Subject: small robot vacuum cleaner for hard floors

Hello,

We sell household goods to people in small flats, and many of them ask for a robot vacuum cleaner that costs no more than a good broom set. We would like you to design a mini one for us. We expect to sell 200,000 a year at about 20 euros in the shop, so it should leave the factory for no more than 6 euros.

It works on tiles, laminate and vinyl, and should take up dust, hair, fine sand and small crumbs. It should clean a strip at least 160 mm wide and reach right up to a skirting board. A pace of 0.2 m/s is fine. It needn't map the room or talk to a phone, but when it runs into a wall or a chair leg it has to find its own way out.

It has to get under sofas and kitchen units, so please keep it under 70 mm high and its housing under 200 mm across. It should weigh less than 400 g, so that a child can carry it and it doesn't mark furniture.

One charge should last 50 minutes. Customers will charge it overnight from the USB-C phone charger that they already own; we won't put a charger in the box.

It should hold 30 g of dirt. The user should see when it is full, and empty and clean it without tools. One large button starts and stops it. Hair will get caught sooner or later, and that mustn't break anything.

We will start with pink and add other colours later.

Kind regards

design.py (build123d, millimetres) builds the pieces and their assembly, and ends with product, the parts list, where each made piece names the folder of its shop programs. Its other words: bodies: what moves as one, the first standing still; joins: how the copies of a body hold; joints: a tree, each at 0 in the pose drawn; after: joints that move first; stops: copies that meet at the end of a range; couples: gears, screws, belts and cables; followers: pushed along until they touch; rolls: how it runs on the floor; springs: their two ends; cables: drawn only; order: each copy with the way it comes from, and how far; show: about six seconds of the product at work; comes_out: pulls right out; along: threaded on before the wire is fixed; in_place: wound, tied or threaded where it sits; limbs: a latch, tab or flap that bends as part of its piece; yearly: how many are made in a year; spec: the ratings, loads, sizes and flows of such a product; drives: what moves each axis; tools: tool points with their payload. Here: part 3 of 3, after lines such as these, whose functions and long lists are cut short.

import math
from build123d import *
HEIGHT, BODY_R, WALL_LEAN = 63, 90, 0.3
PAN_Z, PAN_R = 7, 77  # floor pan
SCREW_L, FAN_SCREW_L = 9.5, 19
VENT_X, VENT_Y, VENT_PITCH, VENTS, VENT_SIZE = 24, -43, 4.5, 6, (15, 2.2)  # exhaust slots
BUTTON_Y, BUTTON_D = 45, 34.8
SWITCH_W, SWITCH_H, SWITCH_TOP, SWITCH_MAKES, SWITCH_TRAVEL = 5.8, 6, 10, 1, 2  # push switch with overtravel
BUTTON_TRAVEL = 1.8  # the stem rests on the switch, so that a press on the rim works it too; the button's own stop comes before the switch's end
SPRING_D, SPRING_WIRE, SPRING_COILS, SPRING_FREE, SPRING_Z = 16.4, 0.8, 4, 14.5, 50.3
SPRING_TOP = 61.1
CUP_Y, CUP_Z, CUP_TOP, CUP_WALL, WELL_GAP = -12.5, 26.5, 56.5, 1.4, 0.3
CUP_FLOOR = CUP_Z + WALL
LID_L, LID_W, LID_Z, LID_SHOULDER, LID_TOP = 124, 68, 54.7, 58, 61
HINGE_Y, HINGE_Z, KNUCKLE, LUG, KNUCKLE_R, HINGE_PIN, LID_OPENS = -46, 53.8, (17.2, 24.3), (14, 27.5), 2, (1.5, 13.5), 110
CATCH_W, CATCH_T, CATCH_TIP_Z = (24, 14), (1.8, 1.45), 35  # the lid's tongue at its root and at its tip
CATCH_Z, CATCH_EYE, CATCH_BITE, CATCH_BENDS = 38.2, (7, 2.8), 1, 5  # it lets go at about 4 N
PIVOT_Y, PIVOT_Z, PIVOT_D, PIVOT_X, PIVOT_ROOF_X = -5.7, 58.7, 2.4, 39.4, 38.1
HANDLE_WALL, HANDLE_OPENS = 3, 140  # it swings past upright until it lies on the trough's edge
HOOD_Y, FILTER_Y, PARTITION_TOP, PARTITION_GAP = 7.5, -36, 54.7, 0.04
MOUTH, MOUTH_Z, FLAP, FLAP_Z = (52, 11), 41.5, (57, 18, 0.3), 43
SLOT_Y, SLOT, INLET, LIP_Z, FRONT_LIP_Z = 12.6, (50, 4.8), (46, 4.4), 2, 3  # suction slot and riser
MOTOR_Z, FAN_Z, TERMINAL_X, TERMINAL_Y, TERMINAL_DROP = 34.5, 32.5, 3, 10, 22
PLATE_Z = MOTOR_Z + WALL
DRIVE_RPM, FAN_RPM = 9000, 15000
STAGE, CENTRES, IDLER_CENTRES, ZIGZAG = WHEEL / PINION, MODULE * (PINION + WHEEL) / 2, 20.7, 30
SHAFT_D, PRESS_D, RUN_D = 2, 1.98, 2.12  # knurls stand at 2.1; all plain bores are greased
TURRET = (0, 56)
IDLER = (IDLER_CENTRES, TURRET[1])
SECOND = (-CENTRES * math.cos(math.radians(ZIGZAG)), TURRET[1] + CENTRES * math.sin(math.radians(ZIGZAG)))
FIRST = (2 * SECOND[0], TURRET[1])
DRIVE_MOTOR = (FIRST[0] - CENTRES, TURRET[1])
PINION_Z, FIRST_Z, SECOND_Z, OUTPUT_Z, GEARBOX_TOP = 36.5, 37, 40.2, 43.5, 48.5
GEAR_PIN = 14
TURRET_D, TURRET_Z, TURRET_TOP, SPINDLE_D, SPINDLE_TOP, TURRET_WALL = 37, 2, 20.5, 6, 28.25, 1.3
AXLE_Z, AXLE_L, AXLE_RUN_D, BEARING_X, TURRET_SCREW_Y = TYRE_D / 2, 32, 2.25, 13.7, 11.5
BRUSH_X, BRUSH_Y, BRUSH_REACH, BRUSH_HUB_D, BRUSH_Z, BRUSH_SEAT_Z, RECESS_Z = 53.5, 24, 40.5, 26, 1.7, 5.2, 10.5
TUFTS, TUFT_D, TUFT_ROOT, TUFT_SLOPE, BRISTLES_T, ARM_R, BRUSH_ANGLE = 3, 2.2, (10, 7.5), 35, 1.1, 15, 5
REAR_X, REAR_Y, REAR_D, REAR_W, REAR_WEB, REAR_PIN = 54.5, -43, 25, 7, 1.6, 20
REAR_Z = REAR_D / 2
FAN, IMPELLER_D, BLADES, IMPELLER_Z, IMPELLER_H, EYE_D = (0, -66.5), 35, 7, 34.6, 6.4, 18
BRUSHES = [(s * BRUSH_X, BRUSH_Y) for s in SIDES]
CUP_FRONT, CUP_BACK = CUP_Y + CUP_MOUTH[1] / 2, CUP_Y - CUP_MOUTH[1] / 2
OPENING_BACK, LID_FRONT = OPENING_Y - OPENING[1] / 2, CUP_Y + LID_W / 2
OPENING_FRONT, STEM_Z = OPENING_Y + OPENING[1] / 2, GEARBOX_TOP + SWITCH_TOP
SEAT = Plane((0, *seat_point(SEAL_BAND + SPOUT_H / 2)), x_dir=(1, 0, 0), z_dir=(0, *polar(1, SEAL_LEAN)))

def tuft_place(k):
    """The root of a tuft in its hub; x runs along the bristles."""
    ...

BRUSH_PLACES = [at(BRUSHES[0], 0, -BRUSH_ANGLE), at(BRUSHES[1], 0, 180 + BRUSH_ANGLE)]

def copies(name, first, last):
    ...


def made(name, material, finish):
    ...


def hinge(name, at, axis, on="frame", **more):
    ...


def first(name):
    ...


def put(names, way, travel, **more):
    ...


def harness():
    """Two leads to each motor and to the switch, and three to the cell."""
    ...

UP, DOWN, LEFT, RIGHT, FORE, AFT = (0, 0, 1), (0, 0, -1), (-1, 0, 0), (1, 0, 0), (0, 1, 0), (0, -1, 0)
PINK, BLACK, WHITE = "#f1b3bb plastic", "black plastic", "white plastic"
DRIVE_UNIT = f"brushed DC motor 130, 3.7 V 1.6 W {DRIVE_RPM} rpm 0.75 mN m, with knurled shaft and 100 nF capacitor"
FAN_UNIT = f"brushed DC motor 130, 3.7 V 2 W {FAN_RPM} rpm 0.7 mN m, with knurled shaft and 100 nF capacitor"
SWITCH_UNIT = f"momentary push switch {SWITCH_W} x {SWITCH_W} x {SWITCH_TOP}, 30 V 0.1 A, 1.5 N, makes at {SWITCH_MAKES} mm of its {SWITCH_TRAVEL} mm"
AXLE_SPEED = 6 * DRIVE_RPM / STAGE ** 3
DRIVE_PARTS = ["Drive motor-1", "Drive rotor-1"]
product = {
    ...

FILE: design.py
    "pieces": {
        **{name: made(name, material, finish) for names, material, finish in (
            (("Chassis", "Side wall", "Deck", "Battery door", "Button", "Handle", "Inlet hood", "Filter frame"), "ABS", PINK),
            (("Cup", "Cup lid"), "PC", "clear"),
            (("Gearbox base", "Gearbox cover", "Turret housing", "Turret cover", "Wheel hub", "Fan housing", "Fan cover", "Impeller"), "ABS", BLACK),
            (("Motor pinion", "Cluster gear", "Output gear", "Crown gear", "Axle gear", "Drive pulley", "Brush spindle"), "acetal (POM)", WHITE),
            (("Rear wheel", "Brush hub"), "PP", BLACK),
            (("Tyre",), "rubber NR", "black rubber"),
            (("Inlet flap",), "rubber NR", "grey rubber"),
            (("Filter",), "felt", "white felt"),
            (("Riser gasket", "Fan gasket", "Outlet gasket"), "foam", "black foam"),
            (("Main shaft", "Idler shaft", "Drive axle", "Hinge pin"), "cold-heading steel C10C", "nickel"),
            (("Button spring",), "stainless steel 304", "stainless steel"),
            (("Main board",), "FR4", "green"),
        ) for name in names},
        "Idler gear": made("Output gear", "acetal (POM)", WHITE),
        "Drive motor": {"bought": DRIVE_UNIT, "material": "steel", "finish": "zinc steel", "grams": 16},
        "Drive rotor": {"bought": DRIVE_UNIT, "material": "steel", "finish": "steel", "grams": 0.85},
        "Fan motor": {"bought": FAN_UNIT, "material": "steel", "finish": "zinc steel", "grams": 16},
        "Fan rotor": {"bought": FAN_UNIT, "material": "steel", "finish": "steel", "grams": 0.85},
        "Switch": {"bought": SWITCH_UNIT, "material": "PA6", "finish": BLACK, "grams": 0.3},
        "Switch plunger": {"bought": SWITCH_UNIT, "material": "PA6", "finish": WHITE, "grams": 0.05},
        "Cell": {"bought": "lithium-ion cell 14500, 3.7 V 900 mAh, with 40 mm leads and 10k NTC thermistor", "finish": "blue plastic", "grams": 21},
        "Long belt": {"bought": "round rubber drive belt 1.2 x 155", "material": "rubber NBR", "finish": "black rubber", "grams": 0.2},
        "Short belt": {"bought": "round rubber drive belt 1.2 x 125", "material": "rubber NBR", "finish": "black rubber", "grams": 0.15},
        "Bristle tuft": {"bought": "tuft of 0.15 nylon bristles, 32 long, with wire anchor", "material": "PA6", "finish": BLACK, "grams": 0.15},
        "USB socket": {"bought": "USB-C receptacle GCT USB4125, 6 pins, 5 V 3 A", "material": "stainless steel 304", "finish": "blackened steel", "grams": 0.6},
        "Socket": {"bought": "JST B2B-PH-K socket, 2 A", "material": "PA6", "finish": WHITE, "grams": 0.15},
        "Plug": {"bought": "JST PHR-2 plug, 2 A", "material": "PA6", "finish": WHITE, "grams": 0.1},
        "Switch socket": {"bought": "JST B2B-ZR socket, 1 A", "material": "PA6", "finish": WHITE, "grams": 0.08},
        "Switch plug": {"bought": "JST ZHR-2 plug, 1 A", "material": "PA6", "finish": WHITE, "grams": 0.05},
        "Cell socket": {"bought": "JST B3B-PH-K socket, 2 A", "material": "PA6", "finish": WHITE, "grams": 0.2},
        "Cell plug": {"bought": "JST PHR-3 plug, 2 A", "material": "PA6", "finish": WHITE, "grams": 0.15},
        "Gear pin": {"bought": f"ISO2338 {SHAFT_D}x{GEAR_PIN}"},
        "Wheel pin": {"bought": f"ISO2338 {SHAFT_D}x{REAR_PIN}"},
        "Screw": {"bought": f"TAPPING 2.2x{SCREW_L}"},
        "Fan screw": {"bought": f"TAPPING 2.2x{FAN_SCREW_L}"},
    },
    "bodies": {
        "frame": ["Chassis-1"],
        "turret": ["Turret housing-1", "Turret cover-1", *copies("Screw", 7, 8)],
        "axle": ["Drive axle-1", "Axle gear-1", *copies("Wheel hub", 1, 2), *copies("Tyre", 1, 2)],
        "main shaft": ["Main shaft-1", "Crown gear-1", "Drive pulley-1", "Output gear-1"],
        "idler": ["Idler shaft-1", "Drive pulley-2", "Idler gear-1"],
        "second stage": ["Cluster gear-2"],
        "first stage": ["Cluster gear-1"],
        "drive rotor": ["Drive rotor-1", "Motor pinion-1"],
        "left brush": ["Brush spindle-1", "Brush hub-1", "Screw-9", *copies("Bristle tuft", 1, 3)],
        "right brush": ["Brush spindle-2", "Brush hub-2", "Screw-10", *copies("Bristle tuft", 4, 6)],
        "left wheel": ["Rear wheel-1"],
        "right wheel": ["Rear wheel-2"],
        "impeller": ["Fan rotor-1", "Impeller-1"],
        "button": ["Button-1"],
        "plunger": ["Switch plunger-1"],
        "cup": ["Cup-1", "Inlet hood-1", "Inlet flap-1", "Filter frame-1", "Filter-1"],
        "lid": ["Cup lid-1", *copies("Hinge pin", 1, 2)],
        "handle": ["Handle-1"],
    },
    "joins": [
        # Hubs are pressed on straight knurls, and the shafts are drawn without their ribs
        *[[a, b, "press"] for a, b in (
            ("Axle gear-1", "Drive axle-1"), ("Crown gear-1", "Main shaft-1"), ("Drive pulley-1", "Main shaft-1"), ("Drive pulley-2", "Idler shaft-1"),
            ("Motor pinion-1", "Drive rotor-1"), ("Impeller-1", "Fan rotor-1"))],
        *[[f"{a}-{k}", b, "press"] for a, b in (("Wheel hub", "Drive axle-1"), ("Hinge pin", "Cup lid-1")) for k in (1, 2)],
        # This light fit only locates the pins; blind holes trap them
        *[[f"Gear pin-{k}", "Gearbox base-1", "press"] for k in (1, 2)],
        # Tyres are stretched on by 3%
        *[[f"Tyre-{k}", f"Wheel hub-{k}", "press"] for k in (1, 2)],
        # Each tuft is punched in with a wire anchor that bites into the hole's wall; the anchor isn't drawn
        *[[f"Bristle tuft-{k + 1}", f"Brush hub-{k // TUFTS + 1}", "press"] for k in range(2 * TUFTS)],
        # Plugs hold by their friction locks, and come out by hand
        *[[f"Plug-{k}", f"Socket-{k}", "press"] for k in (1, 2)], ["Switch plug-1", "Switch socket-1", "press"], ["Cell plug-1", "Cell socket-1", "press"],
        *[[name, "Main board-1", "solder"] for name in ("USB socket-1", "Cell socket-1", "Switch socket-1", *copies("Socket", 1, 2))],
        *[[name, "Chassis-1", "snap"] for name in copies("Wheel pin", 1, 2)],
        ["Switch-1", "Gearbox cover-1", "glue"], ["Inlet flap-1", "Inlet hood-1", "glue"], ["Filter-1", "Filter frame-1", "glue"],
        # Foam pieces are self-adhesive
        ["Riser gasket-1", "Deck-1", "glue"], ["Outlet gasket-1", "Deck-1", "glue"], ["Fan gasket-1", "Fan cover-1", "glue"],
        # The handle's legs are squeezed 1.3 mm each to let its pivots in
        ["Handle-1", "Cup lid-1", "snap"],
        ["Inlet hood-1", "Cup-1", "snap"], ["Filter frame-1", "Cup-1", "snap"],
    ],
    "joints": [
        hinge("turret", (*TURRET, TURRET_TOP), DOWN),
        hinge("axle", (*TURRET, AXLE_Z), LEFT, on="turret"),
        hinge("main shaft", (*TURRET, PLATE_Z), DOWN),
        hinge("idler", (*IDLER, PLATE_Z), DOWN),
        hinge("second stage", (*SECOND, SECOND_Z), DOWN),
        hinge("first stage", (*FIRST, FIRST_Z), DOWN),
        hinge("drive rotor", (*DRIVE_MOTOR, MOTOR_Z), DOWN),
        hinge("left brush", (*BRUSHES[0], RECESS_Z), DOWN),
        hinge("right brush", (*BRUSHES[1], RECESS_Z), DOWN),
        hinge("left wheel", (-REAR_X, REAR_Y, REAR_Z), LEFT),
        hinge("right wheel", (REAR_X, REAR_Y, REAR_Z), LEFT),
        hinge("impeller", (*FAN, FAN_Z), DOWN),
        {"name": "button", "type": "slide", "on": "frame", "moves": "button", "at": [0, BUTTON_Y, STEM_Z], "axis": DOWN, "range": [0, BUTTON_TRAVEL]},
        {"name": "plunger", "type": "slide", "on": "frame", "moves": "plunger", "at": [0, BUTTON_Y, GEARBOX_TOP + SWITCH_H], "axis": DOWN, "range": [0, SWITCH_TRAVEL]},
        # The cup lies in its well by its weight, 0.6 N; the outlet gasket adds about 1 N to the pull, and the rest of the robot weighs 3 N
        {"name": "cup", "type": "slide", "on": "frame", "moves": "cup", "at": [0, CUP_Y, CUP_Z], "axis": UP, "range": [0, 45], "comes_out": True},
        hinge("lid", (0, HINGE_Y, HINGE_Z), RIGHT, on="cup", range=[0, LID_OPENS], after={"cup": 30, "catch": CATCH_BENDS}, holds_by="hand"),
        hinge("handle", (0, PIVOT_Y, PIVOT_Z), LEFT, on="lid", range=[0, HANDLE_OPENS], holds_by="hand"),
    ],
    "limbs": [
        {"name": "catch", "of": "Cup lid-1", "box": [[-CATCH_W[0] / 2 - 0.4, CUP_FRONT, CATCH_TIP_Z - 0.2], [CATCH_W[0] / 2 + 0.4, LID_FRONT + 1, LID_Z - 0.1]],
         "at": [0, LID_FRONT - CATCH_T[0] / 4, LID_Z], "axis": RIGHT, "range": [0, CATCH_BENDS], "after": {"cup": 30}},
        {"name": "flap", "of": "Inlet flap-1", "box": [[-FLAP[0], -FLAP[1], -1], [FLAP[0], MOUTH_Z + MOUTH[1] / 2 - FLAP_Z, 1]],
         "at": [0, HOOD_Y - FLAP[2] / 2, MOUTH_Z + MOUTH[1] / 2], "axis": LEFT, "range": [0, 45]},
    ],
    "followers": [{"joint": "plunger", "between": ["Switch plunger-1", "Button-1"], "toward": -1}],
    "stops": [
        {"joint": "button", "at": 0, "between": ["Button-1", "Deck-1"]},
        {"joint": "button", "at": BUTTON_TRAVEL, "between": ["Button-1", "Gearbox cover-1"]},
        {"joint": "cup", "at": 0, "between": ["Cup-1", "Deck-1"]},
        *[{"joint": "lid", "at": angle, "between": ["Cup lid-1", "Cup-1"]} for angle in (0, LID_OPENS)],
        *[{"joint": "handle", "at": angle, "between": ["Handle-1", "Cup lid-1"]} for angle in (0, HANDLE_OPENS)],
    ],
    "couples": [
        # Power runs from the rotor to the axle. The turret is a differential, main shaft = axle + turret, and only the axle's share is coupled here
        {"follows": "main shaft", "drive": "axle", "ratio": 1, "between": ["Crown gear-1", "Axle gear-1"]},
        {"follows": "idler", "drive": "main shaft", "ratio": -1, "between": ["Idler gear-1", "Output gear-1"]},
        {"follows": "second stage", "drive": "main shaft", "ratio": -STAGE, "between": ["Cluster gear-2", "Output gear-1"]},
        {"follows": "first stage", "drive": "second stage", "ratio": -STAGE, "between": ["Cluster gear-1", "Cluster gear-2"]},
        {"follows": "drive rotor", "drive": "first stage", "ratio": -STAGE, "between": ["Motor pinion-1", "Cluster gear-1"]},
        {"follows": "left brush", "drive": "main shaft", "between": ["Brush spindle-1", "Drive pulley-1"], "belt": "Long belt-1"},
        {"follows": "right brush", "drive": "idler", "between": ["Brush spindle-2", "Drive pulley-2"], "belt": "Short belt-1"},
    ],
    # The drive motor gives 0.75 mN m, or 19 mN m after gears of 60%, of which the brushes take 4. Rolling needs 1.8 mN m at the axle.
    # Against an obstacle one tyre scrubs, at 11 to 14 mN m, and the same motor swings the turret round; that isn't listed as a second drive
    "drives": [
        {"joint": "axle", "by": DRIVE_PARTS, "rated": 0.015, "peak": 0.04, "speed": AXLE_SPEED},
        {"joint": "impeller", "by": ["Fan motor-1", "Fan rotor-1"], "rated": 0.0007, "peak": 0.003, "speed": 6 * FAN_RPM},
    ],
    "tools": [{"on": "Cup-1", "at": [0, CUP_Y, CUP_FLOOR], "payload_kg": 0.03}],
    "rolls": {"along": FORE, "wheels": [["axle", "Tyre-1", "Tyre-2"], ["left wheel", "Rear wheel-1"], ["right wheel", "Rear wheel-2"]], "driven_by": "axle"},
    "springs": [{"copy": "Button spring-1", "from": ["frame", [0, BUTTON_Y, SPRING_Z]], "to": ["button", [0, BUTTON_Y, SPRING_TOP]]}],
    # VBUS: 5 V 0.3 A from the USB-C socket to the charger U1.
    # VBAT: 3.7 V 1 A from the cell through BT1, the fuse F1 and the protection U2, Q1, Q2; the cell's thermistor reaches U1 on the white lead.
    # U3 ramps the motors up one after the other, which keeps the start under the plugs' 2 A and the protection's 2.4 A.
    # Drive motor, 0.43 A: transistor Q3, J3, red and black leads. Fan motor, 0.55 A: transistor Q4, J4, red and black leads.
    # Both return through the shunt R13. A jammed motor brings their 1 A to 2 A; over 1.4 A for 2 s, U3 stops both until the next press.
    # Button: input of the controller U3, J5 (a smaller series than J3 and J4), yellow and white leads. A press starts both motors, the next one stops them; so do charging and a cell under 3.0 V.
    "cables": harness(),
    "order": [
        first("Chassis-1"),
        *[step for k in (1, 2) for step in (
            {"group": f"rear wheel {k}", "steps": [first(f"Wheel pin-{k}"), put(f"Rear wheel-{k}", RIGHT, 18)]}, put(f"@rear wheel {k}", DOWN, 25))],
        {"group": "axle", "steps": [first("Drive axle-1"), put("Axle gear-1", LEFT, 15), put("Wheel hub-1", LEFT, 10), put("Wheel hub-2", RIGHT, 10), put("Tyre-1", LEFT, 10), put("Tyre-2", RIGHT, 10)]},
        {"group": "crown", "steps": [first("Main shaft-1"), put("Crown gear-1", DOWN, 10)]},
        {"group": "turret", "steps": [first("Turret housing-1"), put("@crown", DOWN, 42)]},
        put("@turret", DOWN, 50),
        # The pulley is pressed down to the shaft's shoulder while the open turret lets an anvil reach the shaft
        put("Drive pulley-1", UP, 25),
        put("@axle", DOWN, 15), put("Turret cover-1", DOWN, 15), put(copies("Screw", 7, 8), DOWN, 15),
        put(copies("Brush spindle", 1, 2), UP, 30),
        {"group": "idler", "steps": [first("Idler shaft-1"), put("Drive pulley-2", UP, 22)]}, put("@idler", UP, 10),
        # Both belts are closed rings that are stretched by 8% over their pulleys from above, before the gearbox covers the shafts
        {"put": ["Long belt-1"], "in_place": "wound"}, {"put": ["Short belt-1"], "in_place": "wound"},
        {"group": "drive motor", "steps": [{"put": DRIVE_PARTS}, put("Motor pinion-1", UP, 12)]}, put("@drive motor", UP, 20),
        {"group": "gearbox", "steps": [first("Gearbox base-1"), put(copies("Gear pin", 1, 2), UP, 10)]}, put("@gearbox", UP, 25),
        put("Cluster gear-1", UP, 15), put("Cluster gear-2", UP, 12), put("Output gear-1", UP, 15), put("Idler gear-1", UP, 15),
        put("Gearbox cover-1", UP, 16), put(copies("Screw", 14, 16), UP, 22),
        put(["Switch-1", "Switch plunger-1"], UP, 14),
        put(["Fan motor-1", "Fan rotor-1"], UP, 20), put("Fan housing-1", UP, 15), put("Impeller-1", UP, 12), put("Fan cover-1", UP, 10),
        put(copies("Fan screw", 1, 2), UP, 24), put("Fan gasket-1", UP, 10),
        {"group": "board", "steps": [first("Main board-1"), put(["USB socket-1", "Cell socket-1"], DOWN, 8), put([*copies("Socket", 1, 2), "Switch socket-1"], UP, 8)]},
        put("@board", UP, 30), put(copies("Screw", 11, 12), UP, 15),
        put([*copies("Plug", 1, 2), "Switch plug-1"], UP, 10),
        # On its free spring the button is already 3 mm down its guide and keyed to it; the deck's round sleeve needs no clocking
        put("Side wall-1", UP, 45), put("Button spring-1", UP, 12), put("Button-1", UP, 10),
        {"group": "deck", "steps": [first("Deck-1"), put("Riser gasket-1", DOWN, 10), {"put": ["Outlet gasket-1"], "path": [list(SEAT.z_dir * 8), [0, 0, 16]]}]},
        put("@deck", UP, 42), put(copies("Screw", 1, 6), DOWN, 48),
        # The plug goes straight up through the hatch, and the cell follows on its leads
        put("Cell plug-1", DOWN, 14), put("Cell-1", DOWN, 20),
        {"put": ["Battery door-1"], "path": [[2.2, 0, 0], [0, 0, -10]]}, put("Screw-13", DOWN, 12),
        *[step for k in (0, 1) for step in (
            {"group": f"brush {k + 1}", "steps": [first(f"Brush hub-{k + 1}"), *[
                put(f"Bristle tuft-{TUFTS * k + j + 1}", Plane(BRUSH_PLACES[k] * tuft_place(j)).x_dir, 10) for j in range(TUFTS)]]},
            put(f"@brush {k + 1}", DOWN, 12), put(f"Screw-{9 + k}", DOWN, 12))],
        {"group": "hood", "steps": [first("Inlet hood-1"), put("Inlet flap-1", AFT, 10)]},
        {"group": "filter", "steps": [first("Filter frame-1"), put("Filter-1", FORE, 10)]},
        {"group": "lid", "steps": [first("Cup lid-1"), put("Handle-1", UP, 10)]},
        {"group": "cup", "steps": [first("Cup-1"), put("@hood", UP, 32), put("@filter", UP, 32), put("@lid", UP, 24), put("Hinge pin-1", LEFT, 40), put("Hinge pin-2", RIGHT, 40)]},
        put("@cup", UP, 40),
    ],
    "show": [
        {"move": {"button": BUTTON_TRAVEL}, "seconds": 0.3},
        {"move": {"button": 0, "flap": 35, "impeller": 720}, "seconds": 0.3},
        {"move": {"axle": 720, "impeller": 4320}, "seconds": 2, "steady": True},
        {"move": {"turret": 360, "impeller": 6480}, "seconds": 1.2, "steady": True},
        {"move": {"flap": 0, "handle": 90}, "seconds": 0.6},
        {"move": {"cup": 45}, "seconds": 0.8},
        {"move": {"handle": 0, "catch": CATCH_BENDS}, "seconds": 0.4},
        {"move": {"lid": 100}, "seconds": 0.8},
    ],
    "spec": {
        "size": [2 * BODY_R, None, HEIGHT],
        "grams": 335,
        "volts": 3.7, "watts": 3.6, "run_hours": 0.83,
        # 1.1 L/s rise at 4.7 m/s in the slot and 5.6 m/s at the top of the riser; 0.5 mm sand falls at 3.8 m/s.
        # The pressure is suction as far as the fan, about 400 Pa with the slot shut
        "flows": [{"of": "air", "bar": 0.004, "in": [0, SLOT_Y, PAN_Z], "out": [VENT_X + VENT_PITCH / 2, VENT_Y, PAN_Z + 0.7], "open": {"flap": 45}, "bore": 2}],
    },
}
